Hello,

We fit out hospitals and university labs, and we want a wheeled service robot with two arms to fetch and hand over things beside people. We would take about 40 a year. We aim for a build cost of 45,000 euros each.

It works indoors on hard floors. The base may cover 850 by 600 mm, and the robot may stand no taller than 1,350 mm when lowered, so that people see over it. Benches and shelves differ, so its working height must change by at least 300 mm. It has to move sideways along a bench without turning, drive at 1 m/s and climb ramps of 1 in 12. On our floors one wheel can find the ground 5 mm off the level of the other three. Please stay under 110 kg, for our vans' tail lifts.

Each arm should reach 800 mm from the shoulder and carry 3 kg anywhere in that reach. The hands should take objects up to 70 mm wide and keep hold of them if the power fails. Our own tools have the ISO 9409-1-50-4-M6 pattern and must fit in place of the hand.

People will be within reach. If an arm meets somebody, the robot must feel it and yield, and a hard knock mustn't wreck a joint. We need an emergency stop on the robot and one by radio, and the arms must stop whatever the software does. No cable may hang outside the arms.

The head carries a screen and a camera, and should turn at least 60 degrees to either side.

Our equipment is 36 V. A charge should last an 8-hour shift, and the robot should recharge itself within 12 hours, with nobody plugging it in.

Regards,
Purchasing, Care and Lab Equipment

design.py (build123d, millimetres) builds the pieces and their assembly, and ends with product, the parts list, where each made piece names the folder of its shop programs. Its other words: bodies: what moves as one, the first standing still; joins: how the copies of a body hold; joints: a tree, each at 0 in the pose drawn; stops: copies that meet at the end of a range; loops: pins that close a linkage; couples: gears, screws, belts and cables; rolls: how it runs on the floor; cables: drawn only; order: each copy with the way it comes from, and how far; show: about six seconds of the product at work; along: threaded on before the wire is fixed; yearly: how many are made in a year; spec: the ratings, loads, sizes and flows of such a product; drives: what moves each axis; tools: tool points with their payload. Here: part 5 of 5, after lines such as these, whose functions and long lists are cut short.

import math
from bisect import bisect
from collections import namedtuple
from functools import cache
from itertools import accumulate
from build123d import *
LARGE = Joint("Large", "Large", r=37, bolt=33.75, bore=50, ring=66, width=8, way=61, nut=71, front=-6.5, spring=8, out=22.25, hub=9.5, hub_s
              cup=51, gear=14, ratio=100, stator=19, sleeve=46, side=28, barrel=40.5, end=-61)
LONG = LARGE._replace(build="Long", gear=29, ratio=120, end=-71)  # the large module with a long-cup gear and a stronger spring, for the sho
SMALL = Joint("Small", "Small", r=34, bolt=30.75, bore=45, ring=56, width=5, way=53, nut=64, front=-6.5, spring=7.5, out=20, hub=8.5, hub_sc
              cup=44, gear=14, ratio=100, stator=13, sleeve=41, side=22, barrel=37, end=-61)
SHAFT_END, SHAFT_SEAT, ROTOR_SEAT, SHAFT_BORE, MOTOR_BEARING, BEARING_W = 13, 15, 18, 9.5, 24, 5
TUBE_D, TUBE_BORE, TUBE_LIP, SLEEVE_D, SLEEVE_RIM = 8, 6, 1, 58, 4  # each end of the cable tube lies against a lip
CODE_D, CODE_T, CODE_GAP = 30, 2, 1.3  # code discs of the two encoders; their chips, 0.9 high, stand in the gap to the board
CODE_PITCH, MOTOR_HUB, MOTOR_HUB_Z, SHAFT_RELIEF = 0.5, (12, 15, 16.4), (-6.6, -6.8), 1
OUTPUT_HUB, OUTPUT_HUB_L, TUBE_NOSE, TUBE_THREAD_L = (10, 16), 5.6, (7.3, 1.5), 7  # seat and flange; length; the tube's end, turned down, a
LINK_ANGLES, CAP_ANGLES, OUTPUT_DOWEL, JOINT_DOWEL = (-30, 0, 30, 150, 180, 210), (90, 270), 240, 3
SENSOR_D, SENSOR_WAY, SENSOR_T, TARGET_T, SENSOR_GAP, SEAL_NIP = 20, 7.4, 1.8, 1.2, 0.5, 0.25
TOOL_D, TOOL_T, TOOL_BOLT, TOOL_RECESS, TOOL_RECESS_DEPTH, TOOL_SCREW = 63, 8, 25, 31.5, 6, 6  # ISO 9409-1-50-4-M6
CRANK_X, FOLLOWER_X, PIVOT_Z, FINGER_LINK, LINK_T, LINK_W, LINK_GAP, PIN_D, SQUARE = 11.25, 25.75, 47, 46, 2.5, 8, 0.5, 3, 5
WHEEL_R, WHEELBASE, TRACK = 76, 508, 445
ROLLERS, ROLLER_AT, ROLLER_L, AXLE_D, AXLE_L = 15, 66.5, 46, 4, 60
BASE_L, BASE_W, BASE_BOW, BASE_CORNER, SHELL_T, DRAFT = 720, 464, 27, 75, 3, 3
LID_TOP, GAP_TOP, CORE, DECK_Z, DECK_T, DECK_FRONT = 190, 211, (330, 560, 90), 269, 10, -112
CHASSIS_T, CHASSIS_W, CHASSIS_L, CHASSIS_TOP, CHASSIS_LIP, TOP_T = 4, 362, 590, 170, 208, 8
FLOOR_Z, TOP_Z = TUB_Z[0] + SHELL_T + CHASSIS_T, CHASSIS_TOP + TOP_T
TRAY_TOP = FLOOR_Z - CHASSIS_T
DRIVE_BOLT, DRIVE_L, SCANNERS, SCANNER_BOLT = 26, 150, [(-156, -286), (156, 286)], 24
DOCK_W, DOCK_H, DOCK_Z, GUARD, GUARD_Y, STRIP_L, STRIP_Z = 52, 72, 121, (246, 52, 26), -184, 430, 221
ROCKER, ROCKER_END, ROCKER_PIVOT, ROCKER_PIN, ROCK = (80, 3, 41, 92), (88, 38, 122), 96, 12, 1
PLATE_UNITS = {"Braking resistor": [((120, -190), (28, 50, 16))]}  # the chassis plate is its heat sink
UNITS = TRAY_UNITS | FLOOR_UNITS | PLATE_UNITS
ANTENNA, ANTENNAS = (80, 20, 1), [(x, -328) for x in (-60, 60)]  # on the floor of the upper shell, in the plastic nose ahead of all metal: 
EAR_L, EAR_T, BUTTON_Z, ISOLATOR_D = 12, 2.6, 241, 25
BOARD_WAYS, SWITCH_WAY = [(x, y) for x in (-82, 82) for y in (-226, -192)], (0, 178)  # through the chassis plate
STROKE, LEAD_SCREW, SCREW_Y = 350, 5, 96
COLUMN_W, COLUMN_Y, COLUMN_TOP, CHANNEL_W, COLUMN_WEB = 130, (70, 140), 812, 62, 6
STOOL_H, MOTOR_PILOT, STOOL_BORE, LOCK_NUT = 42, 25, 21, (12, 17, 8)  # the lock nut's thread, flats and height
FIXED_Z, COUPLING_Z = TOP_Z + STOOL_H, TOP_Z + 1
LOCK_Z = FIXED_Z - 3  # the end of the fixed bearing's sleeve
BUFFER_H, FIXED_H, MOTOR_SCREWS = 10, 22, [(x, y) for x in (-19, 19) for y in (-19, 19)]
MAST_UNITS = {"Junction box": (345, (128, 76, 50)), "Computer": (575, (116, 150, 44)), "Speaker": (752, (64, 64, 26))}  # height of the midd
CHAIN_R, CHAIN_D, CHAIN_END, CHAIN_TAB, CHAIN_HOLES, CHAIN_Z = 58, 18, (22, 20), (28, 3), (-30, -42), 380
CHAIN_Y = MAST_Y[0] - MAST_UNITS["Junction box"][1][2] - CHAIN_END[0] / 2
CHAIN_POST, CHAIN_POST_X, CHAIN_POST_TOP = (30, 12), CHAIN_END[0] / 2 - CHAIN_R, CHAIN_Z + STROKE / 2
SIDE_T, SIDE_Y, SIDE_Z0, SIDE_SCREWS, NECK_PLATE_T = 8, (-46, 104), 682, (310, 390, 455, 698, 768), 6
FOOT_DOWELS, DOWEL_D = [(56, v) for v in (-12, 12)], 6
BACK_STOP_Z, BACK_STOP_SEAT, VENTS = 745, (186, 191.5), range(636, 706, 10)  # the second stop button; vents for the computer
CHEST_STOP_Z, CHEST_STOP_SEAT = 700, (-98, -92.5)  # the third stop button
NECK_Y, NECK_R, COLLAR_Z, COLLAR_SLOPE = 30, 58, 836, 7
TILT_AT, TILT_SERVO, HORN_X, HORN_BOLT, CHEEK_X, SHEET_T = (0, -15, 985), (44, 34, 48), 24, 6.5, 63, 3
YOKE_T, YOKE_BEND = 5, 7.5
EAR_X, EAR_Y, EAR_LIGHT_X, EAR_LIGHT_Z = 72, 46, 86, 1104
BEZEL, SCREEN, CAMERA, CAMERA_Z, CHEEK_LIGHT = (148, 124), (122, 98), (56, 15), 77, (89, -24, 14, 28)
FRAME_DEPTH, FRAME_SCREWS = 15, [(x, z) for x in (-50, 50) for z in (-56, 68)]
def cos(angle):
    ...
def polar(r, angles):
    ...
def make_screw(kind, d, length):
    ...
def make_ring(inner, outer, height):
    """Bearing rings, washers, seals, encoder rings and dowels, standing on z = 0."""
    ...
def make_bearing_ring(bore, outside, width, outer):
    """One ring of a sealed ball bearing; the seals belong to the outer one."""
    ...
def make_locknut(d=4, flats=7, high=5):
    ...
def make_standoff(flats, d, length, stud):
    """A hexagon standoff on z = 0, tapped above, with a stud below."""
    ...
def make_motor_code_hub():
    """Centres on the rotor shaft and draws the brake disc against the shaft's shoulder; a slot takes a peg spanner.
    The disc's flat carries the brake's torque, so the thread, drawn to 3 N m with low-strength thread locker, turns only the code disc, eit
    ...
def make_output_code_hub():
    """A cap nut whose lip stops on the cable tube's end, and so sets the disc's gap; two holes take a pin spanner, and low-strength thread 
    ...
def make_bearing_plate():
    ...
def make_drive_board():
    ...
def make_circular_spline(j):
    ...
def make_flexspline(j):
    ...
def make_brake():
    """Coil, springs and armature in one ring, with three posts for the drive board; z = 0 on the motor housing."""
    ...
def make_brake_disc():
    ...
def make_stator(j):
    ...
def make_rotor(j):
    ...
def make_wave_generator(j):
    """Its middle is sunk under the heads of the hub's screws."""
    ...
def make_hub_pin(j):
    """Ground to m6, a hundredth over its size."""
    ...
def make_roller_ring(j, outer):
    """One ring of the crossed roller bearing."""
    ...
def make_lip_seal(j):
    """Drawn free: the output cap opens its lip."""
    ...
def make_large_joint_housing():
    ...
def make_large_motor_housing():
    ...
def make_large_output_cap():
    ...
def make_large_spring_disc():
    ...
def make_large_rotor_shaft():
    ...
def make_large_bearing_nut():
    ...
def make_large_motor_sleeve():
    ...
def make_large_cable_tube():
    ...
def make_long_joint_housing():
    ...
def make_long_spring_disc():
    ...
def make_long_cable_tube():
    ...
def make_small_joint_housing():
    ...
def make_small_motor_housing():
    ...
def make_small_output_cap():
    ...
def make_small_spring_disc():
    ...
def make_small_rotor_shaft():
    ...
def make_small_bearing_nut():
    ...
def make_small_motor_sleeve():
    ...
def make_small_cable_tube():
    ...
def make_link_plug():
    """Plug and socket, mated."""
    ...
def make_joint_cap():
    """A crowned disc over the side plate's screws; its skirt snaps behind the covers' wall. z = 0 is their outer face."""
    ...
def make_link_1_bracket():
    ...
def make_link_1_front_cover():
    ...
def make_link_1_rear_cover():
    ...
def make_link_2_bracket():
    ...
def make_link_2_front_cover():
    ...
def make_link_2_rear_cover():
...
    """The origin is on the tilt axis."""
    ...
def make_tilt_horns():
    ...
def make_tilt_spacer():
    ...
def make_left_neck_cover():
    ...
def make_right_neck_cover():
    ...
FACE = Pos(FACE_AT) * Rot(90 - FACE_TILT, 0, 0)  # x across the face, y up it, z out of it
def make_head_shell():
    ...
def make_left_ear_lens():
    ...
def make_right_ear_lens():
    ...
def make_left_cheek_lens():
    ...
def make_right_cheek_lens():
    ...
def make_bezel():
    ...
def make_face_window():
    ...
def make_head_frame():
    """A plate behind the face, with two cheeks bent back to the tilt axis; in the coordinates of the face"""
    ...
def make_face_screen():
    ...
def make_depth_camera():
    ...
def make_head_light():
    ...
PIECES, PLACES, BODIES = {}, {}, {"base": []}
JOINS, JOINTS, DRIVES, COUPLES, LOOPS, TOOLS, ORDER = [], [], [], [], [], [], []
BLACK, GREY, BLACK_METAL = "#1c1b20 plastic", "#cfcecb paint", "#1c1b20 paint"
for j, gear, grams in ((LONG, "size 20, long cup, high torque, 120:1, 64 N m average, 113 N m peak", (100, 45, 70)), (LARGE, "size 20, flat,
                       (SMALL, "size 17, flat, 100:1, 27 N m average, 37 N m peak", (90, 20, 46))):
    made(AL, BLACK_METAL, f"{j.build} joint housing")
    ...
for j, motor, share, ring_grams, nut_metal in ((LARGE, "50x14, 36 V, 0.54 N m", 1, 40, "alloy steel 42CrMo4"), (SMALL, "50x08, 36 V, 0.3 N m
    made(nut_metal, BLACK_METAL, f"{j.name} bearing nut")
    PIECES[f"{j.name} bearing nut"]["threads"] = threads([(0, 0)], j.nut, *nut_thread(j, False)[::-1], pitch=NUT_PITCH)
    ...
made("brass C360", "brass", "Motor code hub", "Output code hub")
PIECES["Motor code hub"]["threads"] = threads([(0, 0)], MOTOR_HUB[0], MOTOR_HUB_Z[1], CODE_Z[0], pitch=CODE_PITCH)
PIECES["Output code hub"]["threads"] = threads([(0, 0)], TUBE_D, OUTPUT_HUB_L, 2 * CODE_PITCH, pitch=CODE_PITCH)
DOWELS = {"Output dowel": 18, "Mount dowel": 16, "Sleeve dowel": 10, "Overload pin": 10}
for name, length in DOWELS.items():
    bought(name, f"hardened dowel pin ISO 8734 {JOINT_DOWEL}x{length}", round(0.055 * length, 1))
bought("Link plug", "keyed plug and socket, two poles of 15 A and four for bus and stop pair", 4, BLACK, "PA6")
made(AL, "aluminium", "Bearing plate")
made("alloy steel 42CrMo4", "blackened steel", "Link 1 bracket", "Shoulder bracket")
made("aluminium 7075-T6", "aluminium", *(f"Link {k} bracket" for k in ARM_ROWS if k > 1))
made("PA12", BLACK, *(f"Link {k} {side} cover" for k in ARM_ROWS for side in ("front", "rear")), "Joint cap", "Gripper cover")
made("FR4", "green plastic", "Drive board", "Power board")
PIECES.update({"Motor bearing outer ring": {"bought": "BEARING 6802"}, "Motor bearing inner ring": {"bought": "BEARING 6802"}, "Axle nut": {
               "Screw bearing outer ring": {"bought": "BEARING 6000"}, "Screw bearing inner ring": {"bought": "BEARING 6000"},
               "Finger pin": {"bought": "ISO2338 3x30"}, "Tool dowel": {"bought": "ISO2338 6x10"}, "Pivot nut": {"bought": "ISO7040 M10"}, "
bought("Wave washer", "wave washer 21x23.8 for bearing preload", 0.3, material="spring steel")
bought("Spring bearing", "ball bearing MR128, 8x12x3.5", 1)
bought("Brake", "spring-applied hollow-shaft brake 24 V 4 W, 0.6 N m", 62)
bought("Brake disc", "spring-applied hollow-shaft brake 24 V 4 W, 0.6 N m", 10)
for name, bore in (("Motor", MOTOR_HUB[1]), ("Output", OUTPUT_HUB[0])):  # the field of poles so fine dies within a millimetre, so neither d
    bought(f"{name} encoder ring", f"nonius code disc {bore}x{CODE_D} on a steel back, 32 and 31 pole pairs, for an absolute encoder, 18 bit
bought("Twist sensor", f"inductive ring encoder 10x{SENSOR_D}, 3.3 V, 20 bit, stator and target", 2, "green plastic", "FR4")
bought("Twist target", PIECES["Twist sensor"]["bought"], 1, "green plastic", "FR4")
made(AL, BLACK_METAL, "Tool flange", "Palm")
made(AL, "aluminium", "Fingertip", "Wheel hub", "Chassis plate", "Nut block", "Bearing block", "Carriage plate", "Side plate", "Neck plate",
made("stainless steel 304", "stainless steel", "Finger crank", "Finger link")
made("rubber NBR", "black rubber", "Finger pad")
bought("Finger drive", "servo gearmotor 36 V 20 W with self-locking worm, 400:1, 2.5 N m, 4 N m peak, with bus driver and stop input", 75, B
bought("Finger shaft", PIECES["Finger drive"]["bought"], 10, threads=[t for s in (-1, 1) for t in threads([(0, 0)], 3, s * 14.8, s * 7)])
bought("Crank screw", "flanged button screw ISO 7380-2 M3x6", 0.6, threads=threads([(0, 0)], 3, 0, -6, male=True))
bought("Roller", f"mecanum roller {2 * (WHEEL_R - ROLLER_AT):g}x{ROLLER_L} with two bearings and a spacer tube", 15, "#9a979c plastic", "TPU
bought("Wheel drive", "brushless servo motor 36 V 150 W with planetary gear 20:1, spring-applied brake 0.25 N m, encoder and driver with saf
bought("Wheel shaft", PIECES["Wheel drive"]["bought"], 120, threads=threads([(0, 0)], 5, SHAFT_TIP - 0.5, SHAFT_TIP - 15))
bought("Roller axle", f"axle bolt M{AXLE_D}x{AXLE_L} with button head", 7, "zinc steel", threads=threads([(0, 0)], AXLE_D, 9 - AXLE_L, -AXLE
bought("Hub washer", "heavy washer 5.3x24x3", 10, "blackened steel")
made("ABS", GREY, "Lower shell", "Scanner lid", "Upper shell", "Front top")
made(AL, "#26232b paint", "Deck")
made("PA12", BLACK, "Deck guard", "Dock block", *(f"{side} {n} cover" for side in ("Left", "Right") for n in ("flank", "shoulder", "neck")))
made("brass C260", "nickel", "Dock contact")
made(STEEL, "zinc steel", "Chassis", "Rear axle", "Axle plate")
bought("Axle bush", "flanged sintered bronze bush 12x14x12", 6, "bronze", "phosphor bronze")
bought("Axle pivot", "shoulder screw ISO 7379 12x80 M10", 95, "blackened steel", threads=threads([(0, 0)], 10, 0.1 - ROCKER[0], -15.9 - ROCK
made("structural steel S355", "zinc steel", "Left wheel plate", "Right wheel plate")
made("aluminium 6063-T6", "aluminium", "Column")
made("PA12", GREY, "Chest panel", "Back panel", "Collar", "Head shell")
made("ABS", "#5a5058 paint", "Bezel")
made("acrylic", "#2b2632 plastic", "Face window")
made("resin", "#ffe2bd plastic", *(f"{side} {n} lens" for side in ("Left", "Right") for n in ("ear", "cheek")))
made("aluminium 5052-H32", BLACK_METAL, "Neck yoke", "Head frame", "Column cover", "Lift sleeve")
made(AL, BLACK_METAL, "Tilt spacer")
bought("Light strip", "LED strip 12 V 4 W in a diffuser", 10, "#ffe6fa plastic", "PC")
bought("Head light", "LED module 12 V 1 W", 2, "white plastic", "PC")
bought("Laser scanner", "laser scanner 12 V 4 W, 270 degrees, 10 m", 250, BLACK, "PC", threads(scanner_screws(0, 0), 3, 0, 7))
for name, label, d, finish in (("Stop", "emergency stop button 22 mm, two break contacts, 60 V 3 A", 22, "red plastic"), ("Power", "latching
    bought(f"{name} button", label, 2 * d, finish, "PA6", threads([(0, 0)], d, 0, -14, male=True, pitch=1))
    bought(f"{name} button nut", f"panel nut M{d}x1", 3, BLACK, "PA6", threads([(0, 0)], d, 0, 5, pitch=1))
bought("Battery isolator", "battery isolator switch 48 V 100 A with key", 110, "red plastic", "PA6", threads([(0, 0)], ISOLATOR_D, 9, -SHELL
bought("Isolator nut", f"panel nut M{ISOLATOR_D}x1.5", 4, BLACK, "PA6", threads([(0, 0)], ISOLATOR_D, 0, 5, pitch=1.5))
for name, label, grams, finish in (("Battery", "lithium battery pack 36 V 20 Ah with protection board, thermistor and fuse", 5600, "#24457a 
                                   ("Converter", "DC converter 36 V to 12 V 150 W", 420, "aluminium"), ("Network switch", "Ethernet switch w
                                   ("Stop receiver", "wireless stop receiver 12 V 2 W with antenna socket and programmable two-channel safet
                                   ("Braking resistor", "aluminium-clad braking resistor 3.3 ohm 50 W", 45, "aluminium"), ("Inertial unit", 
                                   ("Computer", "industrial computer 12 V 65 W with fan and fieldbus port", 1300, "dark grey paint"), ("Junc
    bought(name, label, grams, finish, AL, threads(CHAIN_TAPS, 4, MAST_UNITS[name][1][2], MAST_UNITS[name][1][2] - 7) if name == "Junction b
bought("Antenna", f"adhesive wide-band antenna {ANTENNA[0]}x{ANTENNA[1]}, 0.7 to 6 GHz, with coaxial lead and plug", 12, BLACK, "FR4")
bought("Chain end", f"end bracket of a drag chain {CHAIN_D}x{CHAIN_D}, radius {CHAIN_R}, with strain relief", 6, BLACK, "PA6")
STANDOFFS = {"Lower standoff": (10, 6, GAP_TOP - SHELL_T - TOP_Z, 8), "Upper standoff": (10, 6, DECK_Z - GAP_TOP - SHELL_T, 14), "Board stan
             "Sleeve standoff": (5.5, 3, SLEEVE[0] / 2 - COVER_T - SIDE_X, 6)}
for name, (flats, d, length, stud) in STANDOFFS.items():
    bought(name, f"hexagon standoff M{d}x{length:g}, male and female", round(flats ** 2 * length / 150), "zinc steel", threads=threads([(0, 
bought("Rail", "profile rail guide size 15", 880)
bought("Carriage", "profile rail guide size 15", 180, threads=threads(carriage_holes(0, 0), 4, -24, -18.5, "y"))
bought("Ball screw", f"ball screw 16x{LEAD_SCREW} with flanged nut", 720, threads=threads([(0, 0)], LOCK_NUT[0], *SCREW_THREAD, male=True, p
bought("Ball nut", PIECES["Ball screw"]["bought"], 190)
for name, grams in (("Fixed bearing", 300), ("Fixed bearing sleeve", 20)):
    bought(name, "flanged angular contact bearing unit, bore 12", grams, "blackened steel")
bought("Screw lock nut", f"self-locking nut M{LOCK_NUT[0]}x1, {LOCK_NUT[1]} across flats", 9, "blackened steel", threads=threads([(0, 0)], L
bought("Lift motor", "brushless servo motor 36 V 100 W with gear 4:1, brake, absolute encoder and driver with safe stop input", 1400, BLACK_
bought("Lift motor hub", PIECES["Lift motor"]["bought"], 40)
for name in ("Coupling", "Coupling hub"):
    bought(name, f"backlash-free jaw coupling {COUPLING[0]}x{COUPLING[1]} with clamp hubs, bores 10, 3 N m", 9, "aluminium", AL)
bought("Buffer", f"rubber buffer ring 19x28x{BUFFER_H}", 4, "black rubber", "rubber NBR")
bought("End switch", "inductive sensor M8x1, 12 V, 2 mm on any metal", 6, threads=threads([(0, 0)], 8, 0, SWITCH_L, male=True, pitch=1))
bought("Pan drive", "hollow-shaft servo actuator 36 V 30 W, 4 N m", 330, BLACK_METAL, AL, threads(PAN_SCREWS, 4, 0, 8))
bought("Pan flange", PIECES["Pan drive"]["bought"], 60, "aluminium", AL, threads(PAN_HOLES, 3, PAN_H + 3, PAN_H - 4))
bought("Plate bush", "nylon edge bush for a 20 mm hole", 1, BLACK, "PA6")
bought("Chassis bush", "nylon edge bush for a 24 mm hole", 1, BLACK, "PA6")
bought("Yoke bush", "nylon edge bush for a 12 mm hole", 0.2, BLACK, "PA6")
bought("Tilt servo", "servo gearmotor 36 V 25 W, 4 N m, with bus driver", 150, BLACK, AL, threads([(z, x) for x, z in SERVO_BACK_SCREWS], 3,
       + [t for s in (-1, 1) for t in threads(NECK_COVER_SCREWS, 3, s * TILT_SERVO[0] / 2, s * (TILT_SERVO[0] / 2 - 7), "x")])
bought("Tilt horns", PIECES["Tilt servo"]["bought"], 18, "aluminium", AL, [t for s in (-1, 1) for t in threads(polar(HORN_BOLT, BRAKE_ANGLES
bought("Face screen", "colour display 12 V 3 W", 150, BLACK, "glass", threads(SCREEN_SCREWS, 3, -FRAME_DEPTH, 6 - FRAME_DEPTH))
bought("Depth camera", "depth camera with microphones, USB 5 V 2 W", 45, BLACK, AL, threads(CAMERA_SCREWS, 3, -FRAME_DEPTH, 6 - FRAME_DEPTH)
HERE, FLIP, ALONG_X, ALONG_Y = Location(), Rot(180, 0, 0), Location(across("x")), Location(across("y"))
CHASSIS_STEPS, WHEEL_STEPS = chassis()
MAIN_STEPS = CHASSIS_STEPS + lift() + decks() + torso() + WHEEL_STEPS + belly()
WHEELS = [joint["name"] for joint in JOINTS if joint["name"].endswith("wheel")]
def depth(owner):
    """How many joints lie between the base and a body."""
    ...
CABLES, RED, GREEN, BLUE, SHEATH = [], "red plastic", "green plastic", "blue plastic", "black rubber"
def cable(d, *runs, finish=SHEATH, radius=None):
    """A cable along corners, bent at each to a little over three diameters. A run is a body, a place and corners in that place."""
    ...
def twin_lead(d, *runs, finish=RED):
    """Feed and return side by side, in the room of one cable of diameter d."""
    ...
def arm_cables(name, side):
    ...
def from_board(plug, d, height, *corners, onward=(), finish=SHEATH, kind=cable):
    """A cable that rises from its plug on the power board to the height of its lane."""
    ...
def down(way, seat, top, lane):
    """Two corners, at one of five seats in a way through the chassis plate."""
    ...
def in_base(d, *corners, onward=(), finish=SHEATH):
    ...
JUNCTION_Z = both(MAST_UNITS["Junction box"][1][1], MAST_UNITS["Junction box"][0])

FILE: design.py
def chained(seat, height, *corners):
    """From a height under the chain post, up it and through the drag chain to the junction box. A seat is a cable's place in the chain, outward and along y."""
    (u, v), crown, foot = seat, CHAIN_POST_TOP + 10, JUNCTION_Z[0]
    r, y = CHAIN_R + u, CHAIN_Y + v
    loop = [(x, y, crown + h) for x, h in polar(r / cos(15), range(165, 0, -30))]
    return (("base", HERE, *corners, (-r, y, height), (-r, y, CHAIN_POST_TOP)), ("torso", HERE, *loop, (r, y, CHAIN_Z), (r, y, foot - 26), (r - 36, y + 40, foot - 26), (r - 36, y + 40, foot)))


def power_cables():
    axle, motor_top, contactor_top = WHEELBASE / 2, WHEEL_R + 28.5, TRAY_TOP + 58
    from_board("right battery", 7, 236, *(way := down(1, 2, 236, 100)), (way[1][0], -165, 100), finish=RED, kind=twin_lead)
    from_board("left battery", 7, 228, *(way := down(1, 3.5, 228, 76)), (90, way[1][1], 76), (90, -165, 76), finish=RED, kind=twin_lead)
    for plug, side, height in (("isolator feed", -1, 254), ("isolator return", 1, 260)):
        from_board(plug, 5, height, (96, -90, height), (96, 190, height), onward=[("base", BUTTONS[ISOLATOR_D], (side * 8, 0, -85), (side * 8, 0, -40))], finish=RED)
    for plug, side, way in (("contactor feed", -1, down(1, 0, 246, 150)), ("contactor return", 1, down(3, 2.5, 246, 150))):
        from_board(plug, 5, 246, *way, (side * 28, -150, 150), (side * 28, 8, 150), (side * 28, 8, contactor_top), finish=RED)
        twin_lead(4, ("base", HERE, (side * 20, -62, TRAY_TOP + 28), (side * 20, -62, 78), (side * 20, -15, 78)), finish=GREEN)  # a pair each for coil and mirror contact
    in_base(5, (-6, 4, 76), (6, 4, 76), finish=RED)
    for flank, side, seat in (("left", 1, 0), ("right", -1, 1)):
        from_board(f"front {flank} wheel", 5, 218 + 7 * seat, *down(2, 4 - seat, 218 + 7 * seat, 136), (side * 116, -axle, 136), (side * 116, -axle, motor_top))
        from_board(f"rear {flank} wheel", 5, 222 + 7 * seat, *down(3, 4.5 - seat, 222 + 7 * seat, 160), (side * 100, -120, 160), (side * 100, axle - 50, 160),
                   onward=[("rear axle", HERE, (side * 100, axle, 160), (side * 100, axle, motor_top))])
        from_board(f"{flank} strip", 2.5, 240, (side * 124, -200, 240), (side * 124, 120, 240), (side * 170, 210, STRIP_Z), (side * (BASE_W / 2 - 2), 210, STRIP_Z), finish=RED, kind=twin_lead)
    from_board("lift", 5, 238, *down(2, 0, 238, 124), (40, -190, 124), (0, -110, 124), (0, SCREW_Y - 28.5, 124))
    from_board("converter", 5, 222, *down(0, 3, 222, 130), (-42, -190, 130), (-42, 160, 130), (-42, 160, TRAY_TOP + 36), finish=RED)
    from_board("stop receiver", 4.5, 214, *down(2, 2, 214, 114), (24, -200, 114), (24, -84, 114), (24, -84, TRAY_TOP + 28), finish=GREEN)
    ((x, _), (wide, _, high)), = PLATE_UNITS["Braking resistor"]
    from_board("braking resistor", 4, 214, (70, -209, 214), (96, -209, TOP_Z + high / 2), (x - wide / 2, -209, TOP_Z + high / 2), finish=RED, kind=twin_lead)
    from_board("power button", 4, 232, (-96, -110, 232), (-96, 190, 232), onward=[("base", BUTTONS[16], (0, 0, -70), (0, 0, -32))], finish=RED, kind=twin_lead)
    from_board("network", 3, 216, *down(0, 4, 216, 116), (-26, -200, 116), (-26, -148, 116), (-26, -148, TRAY_TOP + 26))
    for k, (x, y) in enumerate(CONTACTS):
        from_board("dock", 3, 212 + 4 * k, *down(0, 1 - k, 212 + 4 * k, 140 + 6 * k), (0, -260, 140 + 6 * k), onward=[("base", DOCK_PLACE, (x, y, -30), (x, y, DOCK_T - 1.5))], finish=RED if k else SHEATH)
    (x, y), middle = SCANNERS[1], GAP_TOP + 30
    from_board("front scanner", 4, middle, (-60, -y - 10, middle), (29 - x, -y - 10, middle))
    from_board("rear scanner", 4, middle + 4, (x + 10, -200, middle + 4), (x + 10, y - 29, middle + 4))
    for plug, d, seat, x in (("torso drives", 7.5, (5, -5), -68), ("torso logic", 5, (6, 2.5), -77)):
        run, onward = chained(seat, TOP_Z + 12, (x, -152, 242), (x, -152, TOP_Z + 12))
        from_board(plug, d, 242, *run[2:], onward=[onward])

def signal_cables():
    axle, motor_top, receiver_top, switch_top = WHEELBASE / 2, WHEEL_R + 28.5, TRAY_TOP + 28, TRAY_TOP + 26
    (x, y), middle = SCANNERS[1], GAP_TOP + 30
    cable(CHAIN_D, ("base", HERE, (-CHAIN_R, CHAIN_Y, CHAIN_POST_TOP)), ("torso", HERE, *((side * CHAIN_R, CHAIN_Y, CHAIN_POST_TOP + 10 + CHAIN_R) for side in (-1, 1)), (CHAIN_R, CHAIN_Y, CHAIN_Z)),
          finish=BLACK, radius=CHAIN_R)  # the drag chain, without its links
    # Bus
    cable(4, *chained((-3, -6.5), 108, (-24, -80, receiver_top), (-24, -80, 108)), finish=BLUE)
    in_base(4, (0, -60, receiver_top), (0, -60, 100), (0, SCREW_Y - 28.5, 100), finish=BLUE)
    in_base(4, (28.5, SCREW_Y, 100), (52, SCREW_Y, 100), (52, SCREW_Y, 150), (52, axle - 50, 150), onward=[("rear axle", HERE, (52, axle, 150), (52, axle, motor_top))], finish=BLUE)
    cable(4, ("rear axle", HERE, (-52, axle, motor_top), (-52, axle, 146)), ("base", HERE, (-52, axle - 50, 146), (-36, 20, 140), (-52, -axle, 124), (-52, -axle, motor_top)), finish=BLUE)
    for owner, end in (("rear axle", axle), ("base", -axle)):
        cable(4, (owner, HERE, *((side * (DRIVE_X - DRIVE_L), end, WHEEL_R) for side in (-1, 1))), finish=BLUE)
    # Ethernet and USB
    in_base(4, (29 - x, 10 - y, middle), (-90, 10 - y, middle), *down(0, 2, middle, 122), (-10, -200, 122), (-10, -148, 122), (-10, -148, switch_top), finish=BLUE)
    in_base(4, (x, y - 29, middle - 6), (x, -170, middle - 6), *down(3, 0.5, middle - 6, 106), (10, -185, 106), (10, -148, 106), (10, -148, switch_top), finish=BLUE)
    cable(5, *chained((-2, 2.5), 98, (0, -136, switch_top), (0, -136, 98)), finish=BLUE)
    in_base(2.5, (14, -210, FLOOR_Z + 12), (14, -210, 70), (24, -158, 70), (24, -158, switch_top))
    # Coaxial leads of the antennas
    for (x, y), socket, (u, v) in zip(ANTENNAS, ((-24, -160, switch_top), (14, -72, receiver_top)), BOARD_WAYS[::2]):
        in_base(2.5, socket, (*socket[:2], 88), (socket[0], -200, 88), (u, v + 16, 108), (u, v, 108), (u, v, 256), (x, y, 256), (x, y, GAP_TOP + SHELL_T + ANTENNA[2]))
    # Stop buttons, with a pair of its own for each channel, so that no crushed lead bridges both; and the lift's end sensors
    twin_lead(3.5, ("base", HERE, (10, -84, receiver_top), (10, -84, 140), (50, -176, 140), *down(3, 1.5, 230, 140)[::-1], (86, -100, 230), (86, 180, 230)), ("base", BUTTONS[22], (0, 0, -80), (0, 0, -32)), finish=GREEN)
    twin_lead(3.5, *chained((-2.5, -2.2), 116, (-10, -84, receiver_top), (-10, -84, 116)), finish=GREEN)
    for x, z in zip((-2, 2), SWITCH_Z):
        rear = COLUMN_Y[1] + 1.6
        twin_lead(2.5, ("base", HERE, (x, rear, z), (x, rear, 188), (x, SWITCH_WAY[1], 188), (x, SWITCH_WAY[1], 158), (x, SCREW_Y + 32, 158)), finish=GREEN)


def torso_cables():
    top = JUNCTION_Z[1]
    for x, d, finish in ((-12, 5, SHEATH), (0, 6, BLUE), (12, 5, BLUE)):  # supply, the bus lines and Ethernet to the computer
        cable(d, ("torso", HERE, (x, 14, top), (x, 14, 500)), finish=finish)
    twin_lead(3.5, ("torso", HERE, (42, 8, top), (42, 8, 400), (84, 8, 450), (84, 8, 674), (84, 128, 674), (45, 164, 700), (45, 164, BACK_STOP_Z), (10, 164, BACK_STOP_Z)), finish=GREEN)
    twin_lead(3.5, ("torso", HERE, (-42, 8, top), (-42, 8, 400), (-84, 8, 450), (-84, 8, 674), (-84, -60, 674), (-45, -71, CHEST_STOP_Z), (-10, -71, CHEST_STOP_Z)), finish=GREEN)
    twin_lead(3, ("torso", HERE, (20, 20, 650), (20, 20, 720)))
    cable(4, ("torso", HERE, (-30, 24, top), (-30, 24, 410), (-64, 10, 470), (-64, 10, 680), (-44, 2, 790), (*PAN_WAY, 802), (*PAN_WAY, NECK_PLATE_TOP)))
    cable(3, ("torso", HERE, (3.5, NECK_Y, NECK_PLATE_TOP + 30)), ("neck", HERE, (3.5, NECK_Y, 900), (0, NECK_Y, TILT_AT[2]), (0, YOKE_Y, TILT_AT[2])))
    cable(5, ("torso", HERE, (-2, 0, 650), (-2, 0, 790), (-2, NECK_Y - 1, 812), (-2, NECK_Y - 1, 860)), ("neck", HERE, (-2, NECK_Y - 1, 904), (-2, 76, 950), (0, 76, 1022), (0, 10, 1022)),
          ("head", FACE, (0, 4, -40), (0, 8, -FRAME_DEPTH)))
    cable(2.5, ("head", FACE, (0, 16, -FRAME_DEPTH), (0, 16, -27), (0, CAMERA_Z - 1, -27), (0, CAMERA_Z - 1, -FRAME_DEPTH)))
    for side in (-1, 1):
        twin_lead(2, ("head", FACE, (side * 6, 7, -FRAME_DEPTH), (side * 6, 7, -30), (side * (CHEEK_X + SHEET_T + 1.2), 0, -30), (side * (CHEEK_X + SHEET_T + 1.2), -17.5, -30)))
        twin_lead(2, ("head", FACE, (side * 6, 13, -FRAME_DEPTH), (side * 6, 13, -32)), ("head", HERE, (side * EAR_LIGHT_X, EAR_Y - 20, EAR_LIGHT_Z), (side * EAR_LIGHT_X, EAR_Y, EAR_LIGHT_Z)))


power_cables()
signal_cables()
torso_cables()
arm_cables("left", 1)
arm_cables("right", -1)


def arm_move(name, *angles):
    return {f"{name} arm {k}": angle for k, angle in enumerate(angles, 1)}


if __name__ == "__main__":
    assembly = Compound(children=[
        *[at * make_lower_shell() for at in PLACES["Lower shell"]],  # Lower shell
        *[at * make_dock_block() for at in PLACES["Dock block"]],  # Dock block
        *[at * make_dock_contact() for at in PLACES["Dock contact"]],  # Dock contact
        *[at * make_chassis() for at in PLACES["Chassis"]],  # Chassis
        *[at * make_rear_axle() for at in PLACES["Rear axle"]],  # Rear axle
        *[at * make_axle_plate() for at in PLACES["Axle plate"]],  # Axle plate
        *[at * make_axle_hanger() for at in PLACES["Axle hanger"]],  # Axle hanger
        *[at * make_wheel_hub() for at in PLACES["Wheel hub"]],  # Wheel hub
        *[at * make_left_wheel_plate() for at in PLACES["Left wheel plate"]],  # Left wheel plate
        *[at * make_right_wheel_plate() for at in PLACES["Right wheel plate"]],  # Right wheel plate
        *[at * make_bearing_block() for at in PLACES["Bearing block"]],  # Bearing block
        *[at * make_nut_block() for at in PLACES["Nut block"]],  # Nut block
        *[at * make_chassis_plate() for at in PLACES["Chassis plate"]],  # Chassis plate
        *[at * make_column() for at in PLACES["Column"]],  # Column
        *[at * make_motor_stool() for at in PLACES["Motor stool"]],  # Motor stool
        *[at * make_chain_post() for at in PLACES["Chain post"]],  # Chain post
        *[at * make_carriage_plate() for at in PLACES["Carriage plate"]],  # Carriage plate
        *[at * make_upper_shell() for at in PLACES["Upper shell"]],  # Upper shell
        *[at * make_front_top() for at in PLACES["Front top"]],  # Front top
        *[at * make_deck_guard() for at in PLACES["Deck guard"]],  # Deck guard
        *[at * make_scanner_lid() for at in PLACES["Scanner lid"]],  # Scanner lid
        *[at * make_deck() for at in PLACES["Deck"]],  # Deck
        *[at * make_side_plate() for at in PLACES["Side plate"]],  # Side plate
        *[at * make_lift_sleeve() for at in PLACES["Lift sleeve"]],  # Lift sleeve
        *[at * make_column_cover() for at in PLACES["Column cover"]],  # Column cover
        *[at * make_neck_plate() for at in PLACES["Neck plate"]],  # Neck plate
        *[at * make_neck_yoke() for at in PLACES["Neck yoke"]],  # Neck yoke
        *[at * make_chest_panel() for at in PLACES["Chest panel"]],  # Chest panel
        *[at * make_left_flank_cover() for at in PLACES["Left flank cover"]],  # Left flank cover
        *[at * make_large_motor_housing() for at in PLACES["Large motor housing"]],  # Large motor housing
        *[at * make_bearing_plate() for at in PLACES["Bearing plate"]],  # Bearing plate
        *[at * make_large_rotor_shaft() for at in PLACES["Large rotor shaft"]],  # Large rotor shaft
        *[at * make_large_output_cap() for at in PLACES["Large output cap"]],  # Large output cap
        *[at * make_large_cable_tube() for at in PLACES["Large cable tube"]],  # Large cable tube
        *[at * make_large_joint_housing() for at in PLACES["Large joint housing"]],  # Large joint housing
        *[at * make_large_spring_disc() for at in PLACES["Large spring disc"]],  # Large spring disc
        *[at * make_large_bearing_nut() for at in PLACES["Large bearing nut"]],  # Large bearing nut
        *[at * make_long_joint_housing() for at in PLACES["Long joint housing"]],  # Long joint housing
        *[at * make_long_spring_disc() for at in PLACES["Long spring disc"]],  # Long spring disc
        *[at * make_motor_code_hub() for at in PLACES["Motor code hub"]],  # Motor code hub
        *[at * make_output_code_hub() for at in PLACES["Output code hub"]],  # Output code hub
        *[at * make_long_cable_tube() for at in PLACES["Long cable tube"]],  # Long cable tube
        *[at * make_drive_board() for at in PLACES["Drive board"]],  # Drive board
        *[at * make_small_motor_housing() for at in PLACES["Small motor housing"]],  # Small motor housing
        *[at * make_small_rotor_shaft() for at in PLACES["Small rotor shaft"]],  # Small rotor shaft
        *[at * make_small_output_cap() for at in PLACES["Small output cap"]],  # Small output cap
        *[at * make_small_cable_tube() for at in PLACES["Small cable tube"]],  # Small cable tube
        *[at * make_small_joint_housing() for at in PLACES["Small joint housing"]],  # Small joint housing
        *[at * make_small_spring_disc() for at in PLACES["Small spring disc"]],  # Small spring disc
        *[at * make_small_bearing_nut() for at in PLACES["Small bearing nut"]],  # Small bearing nut
        *[at * make_link_1_bracket() for at in PLACES["Link 1 bracket"]],  # Link 1 bracket
        *[at * make_link_2_bracket() for at in PLACES["Link 2 bracket"]],  # Link 2 bracket
        *[at * make_link_3_bracket() for at in PLACES["Link 3 bracket"]],  # Link 3 bracket
        *[at * make_link_4_bracket() for at in PLACES["Link 4 bracket"]],  # Link 4 bracket
        *[at * make_link_5_bracket() for at in PLACES["Link 5 bracket"]],  # Link 5 bracket
        *[at * make_link_6_bracket() for at in PLACES["Link 6 bracket"]],  # Link 6 bracket
        *[at * make_large_motor_sleeve() for at in PLACES["Large motor sleeve"]],  # Large motor sleeve
        *[at * make_link_2_front_cover() for at in PLACES["Link 2 front cover"]],  # Link 2 front cover
        *[at * make_link_2_rear_cover() for at in PLACES["Link 2 rear cover"]],  # Link 2 rear cover
        *[at * make_small_motor_sleeve() for at in PLACES["Small motor sleeve"]],  # Small motor sleeve
        *[at * make_link_4_front_cover() for at in PLACES["Link 4 front cover"]],  # Link 4 front cover
        *[at * make_link_4_rear_cover() for at in PLACES["Link 4 rear cover"]],  # Link 4 rear cover
        *[at * make_link_6_front_cover() for at in PLACES["Link 6 front cover"]],  # Link 6 front cover
        *[at * make_link_6_rear_cover() for at in PLACES["Link 6 rear cover"]],  # Link 6 rear cover
        *[at * make_tool_flange() for at in PLACES["Tool flange"]],  # Tool flange
        *[at * make_shoulder_bracket() for at in PLACES["Shoulder bracket"]],  # Shoulder bracket
        *[at * make_link_1_front_cover() for at in PLACES["Link 1 front cover"]],  # Link 1 front cover
        *[at * make_link_1_rear_cover() for at in PLACES["Link 1 rear cover"]],  # Link 1 rear cover
        *[at * make_joint_cap() for at in PLACES["Joint cap"]],  # Joint cap
        *[at * make_link_3_front_cover() for at in PLACES["Link 3 front cover"]],  # Link 3 front cover
        *[at * make_link_3_rear_cover() for at in PLACES["Link 3 rear cover"]],  # Link 3 rear cover
        *[at * make_link_5_front_cover() for at in PLACES["Link 5 front cover"]],  # Link 5 front cover
        *[at * make_link_5_rear_cover() for at in PLACES["Link 5 rear cover"]],  # Link 5 rear cover
        *[at * make_palm() for at in PLACES["Palm"]],  # Palm
        *[at * make_finger_crank() for at in PLACES["Finger crank"]],  # Finger crank
        *[at * make_finger_link() for at in PLACES["Finger link"]],  # Finger link
        *[at * make_fingertip() for at in PLACES["Fingertip"]],  # Fingertip
        *[at * make_finger_pad() for at in PLACES["Finger pad"]],  # Finger pad
        *[at * make_gripper_cover() for at in PLACES["Gripper cover"]],  # Gripper cover
        *[at * make_left_shoulder_cover() for at in PLACES["Left shoulder cover"]],  # Left shoulder cover
        *[at * make_right_flank_cover() for at in PLACES["Right flank cover"]],  # Right flank cover
        *[at * make_right_shoulder_cover() for at in PLACES["Right shoulder cover"]],  # Right shoulder cover
        *[at * make_back_panel() for at in PLACES["Back panel"]],  # Back panel
        *[at * make_collar() for at in PLACES["Collar"]],  # Collar
        *[at * make_left_neck_cover() for at in PLACES["Left neck cover"]],  # Left neck cover
        *[at * make_tilt_spacer() for at in PLACES["Tilt spacer"]],  # Tilt spacer
        *[at * make_right_neck_cover() for at in PLACES["Right neck cover"]],  # Right neck cover
        *[at * make_head_frame() for at in PLACES["Head frame"]],  # Head frame
        *[at * make_head_shell() for at in PLACES["Head shell"]],  # Head shell
        *[at * make_left_ear_lens() for at in PLACES["Left ear lens"]],  # Left ear lens
        *[at * make_left_cheek_lens() for at in PLACES["Left cheek lens"]],  # Left cheek lens
        *[at * make_right_ear_lens() for at in PLACES["Right ear lens"]],  # Right ear lens
        *[at * make_right_cheek_lens() for at in PLACES["Right cheek lens"]],  # Right cheek lens
        *[at * make_bezel() for at in PLACES["Bezel"]],  # Bezel
        *[at * make_face_window() for at in PLACES["Face window"]],  # Face window
        *[at * make_belly_tray() for at in PLACES["Belly tray"]],  # Belly tray
        *[at * make_power_board() for at in PLACES["Power board"]],  # Power board
        *[at * make_wheel_drive() for at in PLACES["Wheel drive"]],  # Wheel drive
        *[at * make_wheel_shaft() for at in PLACES["Wheel shaft"]],  # Wheel shaft
        *[at * make_roller() for at in PLACES["Roller"]],  # Roller
        *[at * make_locknut() for at in PLACES["Axle nut"]],  # Axle nut
        *[at * make_screw("ISO7380", AXLE_D, AXLE_L) for at in PLACES["Roller axle"]],  # Roller axle
        *[at * make_ring(5.3, 24, 3) for at in PLACES["Hub washer"]],  # Hub washer
        *[at * make_axle_bush() for at in PLACES["Axle bush"]],  # Axle bush
        *[at * make_axle_pivot() for at in PLACES["Axle pivot"]],  # Axle pivot
        *[at * make_locknut(10, 16, 11.4) for at in PLACES["Pivot nut"]],  # Pivot nut
        *[at * make_unit(UNITS["Network switch"][0][1]) for at in PLACES["Network switch"]],  # Network switch
        *[at * make_unit(UNITS["Stop receiver"][0][1]) for at in PLACES["Stop receiver"]],  # Stop receiver
        *[at * make_unit(UNITS["Inertial unit"][0][1]) for at in PLACES["Inertial unit"]],  # Inertial unit
        *[at * make_lift_motor() for at in PLACES["Lift motor"]],  # Lift motor
        *[at * make_lift_motor_hub() for at in PLACES["Lift motor hub"]],  # Lift motor hub
        *[at * make_coupling_half(False) for at in PLACES["Coupling"]],  # Coupling
        *[at * make_coupling_half(True) for at in PLACES["Coupling hub"]],  # Coupling hub
        *[at * make_locknut(*LOCK_NUT) for at in PLACES["Screw lock nut"]],  # Screw lock nut
        *[at * make_unit(UNITS["Braking resistor"][0][1]) for at in PLACES["Braking resistor"]],  # Braking resistor
        *[at * make_antenna() for at in PLACES["Antenna"]],  # Antenna
        *[at * make_chain_end() for at in PLACES["Chain end"]],  # Chain end
        *[at * make_fixed_bearing() for at in PLACES["Fixed bearing"]],  # Fixed bearing
        *[at * make_ring(12, 17, FIXED_Z + FIXED_H - LOCK_Z) for at in PLACES["Fixed bearing sleeve"]],  # Fixed bearing sleeve
        *[at * make_ball_screw() for at in PLACES["Ball screw"]],  # Ball screw
        *[at * make_ball_nut() for at in PLACES["Ball nut"]],  # Ball nut
        *[at * make_bearing_ring(10, 26, 8, True) for at in PLACES["Screw bearing outer ring"]],  # Screw bearing outer ring
        *[at * make_bearing_ring(10, 26, 8, False) for at in PLACES["Screw bearing inner ring"]],  # Screw bearing inner ring
        *[at * make_ring(19, 28, BUFFER_H) for at in PLACES["Buffer"]],  # Buffer
        *[at * make_ring(22.4, 24.04, TOP_T) for at in PLACES["Chassis bush"]],  # Chassis bush
        *[at * make_ring(0, 8, SWITCH_L) for at in PLACES["End switch"]],  # End switch
        *[at * make_rail() for at in PLACES["Rail"]],  # Rail
        *[at * make_carriage() for at in PLACES["Carriage"]],  # Carriage
        *[at * make_junction_box() for at in PLACES["Junction box"]],  # Junction box
        *[at * make_unit(MAST_UNITS["Computer"][1]) for at in PLACES["Computer"]],  # Computer
        *[at * make_unit(MAST_UNITS["Speaker"][1]) for at in PLACES["Speaker"]],  # Speaker
        *[at * make_laser_scanner() for at in PLACES["Laser scanner"]],  # Laser scanner
        *[at * make_light_strip() for at in PLACES["Light strip"]],  # Light strip
        *[at * make_stop_button() for at in PLACES["Stop button"]],  # Stop button
        *[at * make_ring(22, 29, 5) for at in PLACES["Stop button nut"]],  # Stop button nut
        *[at * make_power_button() for at in PLACES["Power button"]],  # Power button
        *[at * make_ring(16, 22, 5) for at in PLACES["Power button nut"]],  # Power button nut
        *[at * make_battery_isolator() for at in PLACES["Battery isolator"]],  # Battery isolator
        *[at * make_ring(ISOLATOR_D, 32, 5) for at in PLACES["Isolator nut"]],  # Isolator nut
        *[at * make_standoff(*STANDOFFS["Lower standoff"]) for at in PLACES["Lower standoff"]],  # Lower standoff
        *[at * make_standoff(*STANDOFFS["Upper standoff"]) for at in PLACES["Upper standoff"]],  # Upper standoff
        *[at * make_ring(0, DOWEL_D, 16) for at in PLACES["Shoulder dowel"]],  # Shoulder dowel
        *[at * make_standoff(*STANDOFFS["Sleeve standoff"]) for at in PLACES["Sleeve standoff"]],  # Sleeve standoff
        *[at * make_pan_drive() for at in PLACES["Pan drive"]],  # Pan drive
        *[at * make_pan_flange() for at in PLACES["Pan flange"]],  # Pan flange
        *[at * make_tilt_servo() for at in PLACES["Tilt servo"]],  # Tilt servo
        *[at * make_tilt_horns() for at in PLACES["Tilt horns"]],  # Tilt horns
        *[at * make_ring(18, 20.04, NECK_PLATE_T) for at in PLACES["Plate bush"]],  # Plate bush
        *[at * make_ring(10.6, 12.04, YOKE_T) for at in PLACES["Yoke bush"]],  # Yoke bush
        *[at * make_stator(LARGE) for at in PLACES["Large stator"]],  # Large stator
        *[at * make_bearing_ring(SHAFT_SEAT, MOTOR_BEARING, BEARING_W, True) for at in PLACES["Motor bearing outer ring"]],  # Motor bearing outer ring
        *[at * make_bearing_ring(SHAFT_SEAT, MOTOR_BEARING, BEARING_W, False) for at in PLACES["Motor bearing inner ring"]],  # Motor bearing inner ring
        *[at * make_rotor(LARGE) for at in PLACES["Large rotor"]],  # Large rotor
        *[at * make_wave_generator(LARGE) for at in PLACES["Large wave generator"]],  # Large wave generator
        *[at * make_brake_disc() for at in PLACES["Brake disc"]],  # Brake disc
        *[at * make_ring(MOTOR_HUB[1], CODE_D, CODE_T) for at in PLACES["Motor encoder ring"]],  # Motor encoder ring
        *[at * make_flexspline(LARGE) for at in PLACES["Large flexspline"]],  # Large flexspline
        *[at * make_ring(10, SENSOR_D, SENSOR_T) for at in PLACES["Twist sensor"]],  # Twist sensor
        *[at * make_ring(10, SENSOR_D - 1, TARGET_T) for at in PLACES["Twist target"]],  # Twist target
        *[at * make_ring(0, JOINT_DOWEL, DOWELS["Output dowel"]) for at in PLACES["Output dowel"]],  # Output dowel
        *[at * make_ring(0, JOINT_DOWEL, DOWELS["Mount dowel"]) for at in PLACES["Mount dowel"]],  # Mount dowel
        *[at * make_ring(0, JOINT_DOWEL, DOWELS["Sleeve dowel"]) for at in PLACES["Sleeve dowel"]],  # Sleeve dowel
        *[at * make_ring(0, JOINT_DOWEL, DOWELS["Overload pin"]) for at in PLACES["Overload pin"]],  # Overload pin
        *[at * make_link_plug() for at in PLACES["Link plug"]],  # Link plug
        *[at * make_circular_spline(LONG) for at in PLACES["Long circular spline"]],  # Long circular spline
        *[at * make_flexspline(LONG) for at in PLACES["Long flexspline"]],  # Long flexspline
        *[at * make_wave_generator(LONG) for at in PLACES["Long wave generator"]],  # Long wave generator
        *[at * make_lip_seal(LARGE) for at in PLACES["Large lip seal"]],  # Large lip seal
        *[at * make_ring(OUTPUT_HUB[0], CODE_D, CODE_T) for at in PLACES["Output encoder ring"]],  # Output encoder ring
        *[at * make_hub_pin(LARGE) for at in PLACES["Large hub pin"]],  # Large hub pin
        *[at * make_ring(21, 23.8, 0.5) for at in PLACES["Wave washer"]],  # Wave washer
        *[at * make_circular_spline(LARGE) for at in PLACES["Large circular spline"]],  # Large circular spline
        *[at * make_ring(TUBE_D, 12, 3.5) for at in PLACES["Spring bearing"]],  # Spring bearing
        *[at * make_roller_ring(LARGE, True) for at in PLACES["Large roller bearing outer ring"]],  # Large roller bearing outer ring
        *[at * make_roller_ring(LARGE, False) for at in PLACES["Large roller bearing inner ring"]],  # Large roller bearing inner ring
        *[at * make_brake() for at in PLACES["Brake"]],  # Brake
        *[at * make_stator(SMALL) for at in PLACES["Small stator"]],  # Small stator
        *[at * make_rotor(SMALL) for at in PLACES["Small rotor"]],  # Small rotor
        *[at * make_wave_generator(SMALL) for at in PLACES["Small wave generator"]],  # Small wave generator
        *[at * make_flexspline(SMALL) for at in PLACES["Small flexspline"]],  # Small flexspline
        *[at * make_lip_seal(SMALL) for at in PLACES["Small lip seal"]],  # Small lip seal
        *[at * make_hub_pin(SMALL) for at in PLACES["Small hub pin"]],  # Small hub pin
        *[at * make_circular_spline(SMALL) for at in PLACES["Small circular spline"]],  # Small circular spline
        *[at * make_roller_ring(SMALL, True) for at in PLACES["Small roller bearing outer ring"]],  # Small roller bearing outer ring
        *[at * make_roller_ring(SMALL, False) for at in PLACES["Small roller bearing inner ring"]],  # Small roller bearing inner ring
        *[at * make_ring(0, TOOL_SCREW, 10) for at in PLACES["Tool dowel"]],  # Tool dowel
        *[at * make_finger_drive() for at in PLACES["Finger drive"]],  # Finger drive
        *[at * make_finger_shaft() for at in PLACES["Finger shaft"]],  # Finger shaft
        *[at * make_ring(0, PIN_D, 30) for at in PLACES["Finger pin"]],  # Finger pin
        *[at * make_screw("FLANGED", 3, 6) for at in PLACES["Crank screw"]],  # Crank screw
        *[at * make_face_screen() for at in PLACES["Face screen"]],  # Face screen
        *[at * make_depth_camera() for at in PLACES["Depth camera"]],  # Depth camera
        *[at * make_head_light() for at in PLACES["Head light"]],  # Head light
        *[at * make_unit(UNITS["Battery"][0][1]) for at in PLACES["Battery"]],  # Battery
        *[at * make_unit(UNITS["Contactor"][0][1]) for at in PLACES["Contactor"]],  # Contactor
        *[at * make_unit(UNITS["Converter"][0][1]) for at in PLACES["Converter"]],  # Converter
        *[at * make_standoff(*STANDOFFS["Board standoff"]) for at in PLACES["Board standoff"]],  # Board standoff
        *[at * make_screw("TAPPING", 2.9, 9) for at in PLACES["Tapping screw 2.9x9"]],  # Tapping screw 2.9x9
        *[at * make_screw("ISO7380", 4, 8) for at in PLACES["Button screw M4x8"]],  # Button screw M4x8
        *[at * make_screw("ISO4762", 5, 12) for at in PLACES["Cap screw M5x12"]],  # Cap screw M5x12
        *[at * make_screw("ISO7380", 4, 10) for at in PLACES["Button screw M4x10"]],  # Button screw M4x10
        *[at * make_screw("ISO4762", 5, 16) for at in PLACES["Cap screw M5x16"]],  # Cap screw M5x16
        *[at * make_screw("ISO7380", 3, 6) for at in PLACES["Button screw M3x6"]],  # Button screw M3x6
        *[at * make_screw("ISO4762", 5, 20) for at in PLACES["Cap screw M5x20"]],  # Cap screw M5x20
        *[at * make_screw("ISO4762", 8, 25) for at in PLACES["Cap screw M8x25"]],  # Cap screw M8x25
        *[at * make_screw("ISO4762", 4, 80) for at in PLACES["Cap screw M4x80"]],  # Cap screw M4x80
        *[at * make_screw("ISO7380", 5, 16) for at in PLACES["Button screw M5x16"]],  # Button screw M5x16
        *[at * make_screw("ISO4762", 4, 16) for at in PLACES["Cap screw M4x16"]],  # Cap screw M4x16
        *[at * make_screw("ISO4762", 4, 14) for at in PLACES["Cap screw M4x14"]],  # Cap screw M4x14
        *[at * make_screw("ISO7380", 3, 8) for at in PLACES["Button screw M3x8"]],  # Button screw M3x8
        *[at * make_screw("ISO4762", 4, 12) for at in PLACES["Cap screw M4x12"]],  # Cap screw M4x12
        *[at * make_screw("TAPPING", 2.9, 19) for at in PLACES["Tapping screw 2.9x19"]],  # Tapping screw 2.9x19
        *[at * make_screw("ISO10642", 6, 20) for at in PLACES["Countersunk screw M6x20"]],  # Countersunk screw M6x20
        *[at * make_screw("ISO4762", 5, 18) for at in PLACES["Cap screw M5x18"]],  # Cap screw M5x18
        *[at * make_screw("ISO4762", 3, 10) for at in PLACES["Cap screw M3x10"]],  # Cap screw M3x10
        *[at * make_screw("ISO7380", 4, 12) for at in PLACES["Button screw M4x12"]],  # Button screw M4x12
        *[at * make_screw("ISO7380", 3, 10) for at in PLACES["Button screw M3x10"]],  # Button screw M3x10
        *[at * make_screw("ISO4762", 2.5, 14) for at in PLACES["Cap screw M2.5x14"]],  # Cap screw M2.5x14
        *[at * make_screw("ISO4762", 2.5, 20) for at in PLACES["Cap screw M2.5x20"]],  # Cap screw M2.5x20
        *[at * make_screw("ISO4762", 4, 10) for at in PLACES["Cap screw M4x10"]],  # Cap screw M4x10
        *[at * make_screw("ISO4762", 3, 70) for at in PLACES["Cap screw M3x70"]],  # Cap screw M3x70
        *[at * make_screw("ISO4762", 3, 35) for at in PLACES["Cap screw M3x35"]],  # Cap screw M3x35
        *[at * make_screw("ISO4762", 3, 65) for at in PLACES["Cap screw M3x65"]],  # Cap screw M3x65
        *[at * make_screw("ISO4762", 3, 30) for at in PLACES["Cap screw M3x30"]],  # Cap screw M3x30
        *[at * make_screw("ISO4762", 3, 20) for at in PLACES["Cap screw M3x20"]],  # Cap screw M3x20
        *[at * make_screw("ISO4762", 3, 25) for at in PLACES["Cap screw M3x25"]],  # Cap screw M3x25
        *[at * make_screw("ISO4762", 3, 16) for at in PLACES["Cap screw M3x16"]],  # Cap screw M3x16
        *[at * make_screw("ISO7380", 3, 12) for at in PLACES["Button screw M3x12"]],  # Button screw M3x12
        *[at * make_screw("ISO7380", 6, 12) for at in PLACES["Button screw M6x12"]],  # Button screw M6x12
        *[at * make_screw("ISO4762", 6, 18) for at in PLACES["Cap screw M6x18"]],  # Cap screw M6x18
        *[at * make_screw("TAPPING", 2.9, 13) for at in PLACES["Tapping screw 2.9x13"]],  # Tapping screw 2.9x13
        *[at * make_screw("ISO4762", 3, 45) for at in PLACES["Cap screw M3x45"]],  # Cap screw M3x45

        *[at * make_screw("ISO10642", 4, 10) for at in PLACES["Countersunk screw M4x10"]],  # Countersunk screw M4x10
    ])

product = {
    "name": "Wheeled dual-arm service robot",
    "yearly": 40,
    "pieces": PIECES,
    "bodies": BODIES,
    "joins": JOINS,
    "joints": sorted(JOINTS, key=lambda joint: depth(joint["moves"])),
    "stops": [{"joint": "lift", "at": 0, "between": ["Ball nut-1", "Buffer-1"]}, {"joint": "lift", "at": STROKE, "between": ["Ball nut-1", "Buffer-2"]},
              {"joint": "rear axle", "at": -ROCK, "between": ["Axle plate-1", "Chassis-1"]}, {"joint": "rear axle", "at": ROCK, "between": ["Axle plate-2", "Chassis-1"]}],
    "loops": LOOPS,
    "couples": COUPLES,
    "drives": DRIVES,
    "tools": TOOLS,
    "rolls": {"along": [0, -1, 0], "wheels": [[name, *(f"Roller-{k * ROLLERS + n + 1}" for n in range(ROLLERS))] for k, name in enumerate(WHEELS)]},
    "cables": CABLES,
    "order": ORDER + MAIN_STEPS,
    "show": [
        {"move": {"roll": 350, "head pan": -30, "head tilt": -15, "right finger 1": 12, "right finger 2": 12}, "seconds": 1.2},
        {"move": {"lift": 260, **arm_move("right", 10, -10, 0, 35, 20, -20, -40), **arm_move("left", 0, -15, 0, 20, 0, 20, 0)}, "seconds": 1.5},
        {"move": {"right finger 1": -24, "right finger 2": -24}, "seconds": 0.5},
        {"move": {"head pan": 10, "head tilt": 25, **arm_move("right", -10, 25, 15, -15, 50, -30, -90), **arm_move("left", 25, -70, 20, 45, -50, 55, -80)}, "seconds": 1.6},
        {"move": {"roll": 100, "lift": 80, "head pan": 0, "head tilt": 10, "left finger 1": -24, "left finger 2": -24}, "seconds": 1.2}],
    "spec": {"grams": 97000, "volts": 36, "run_hours": 8},
}
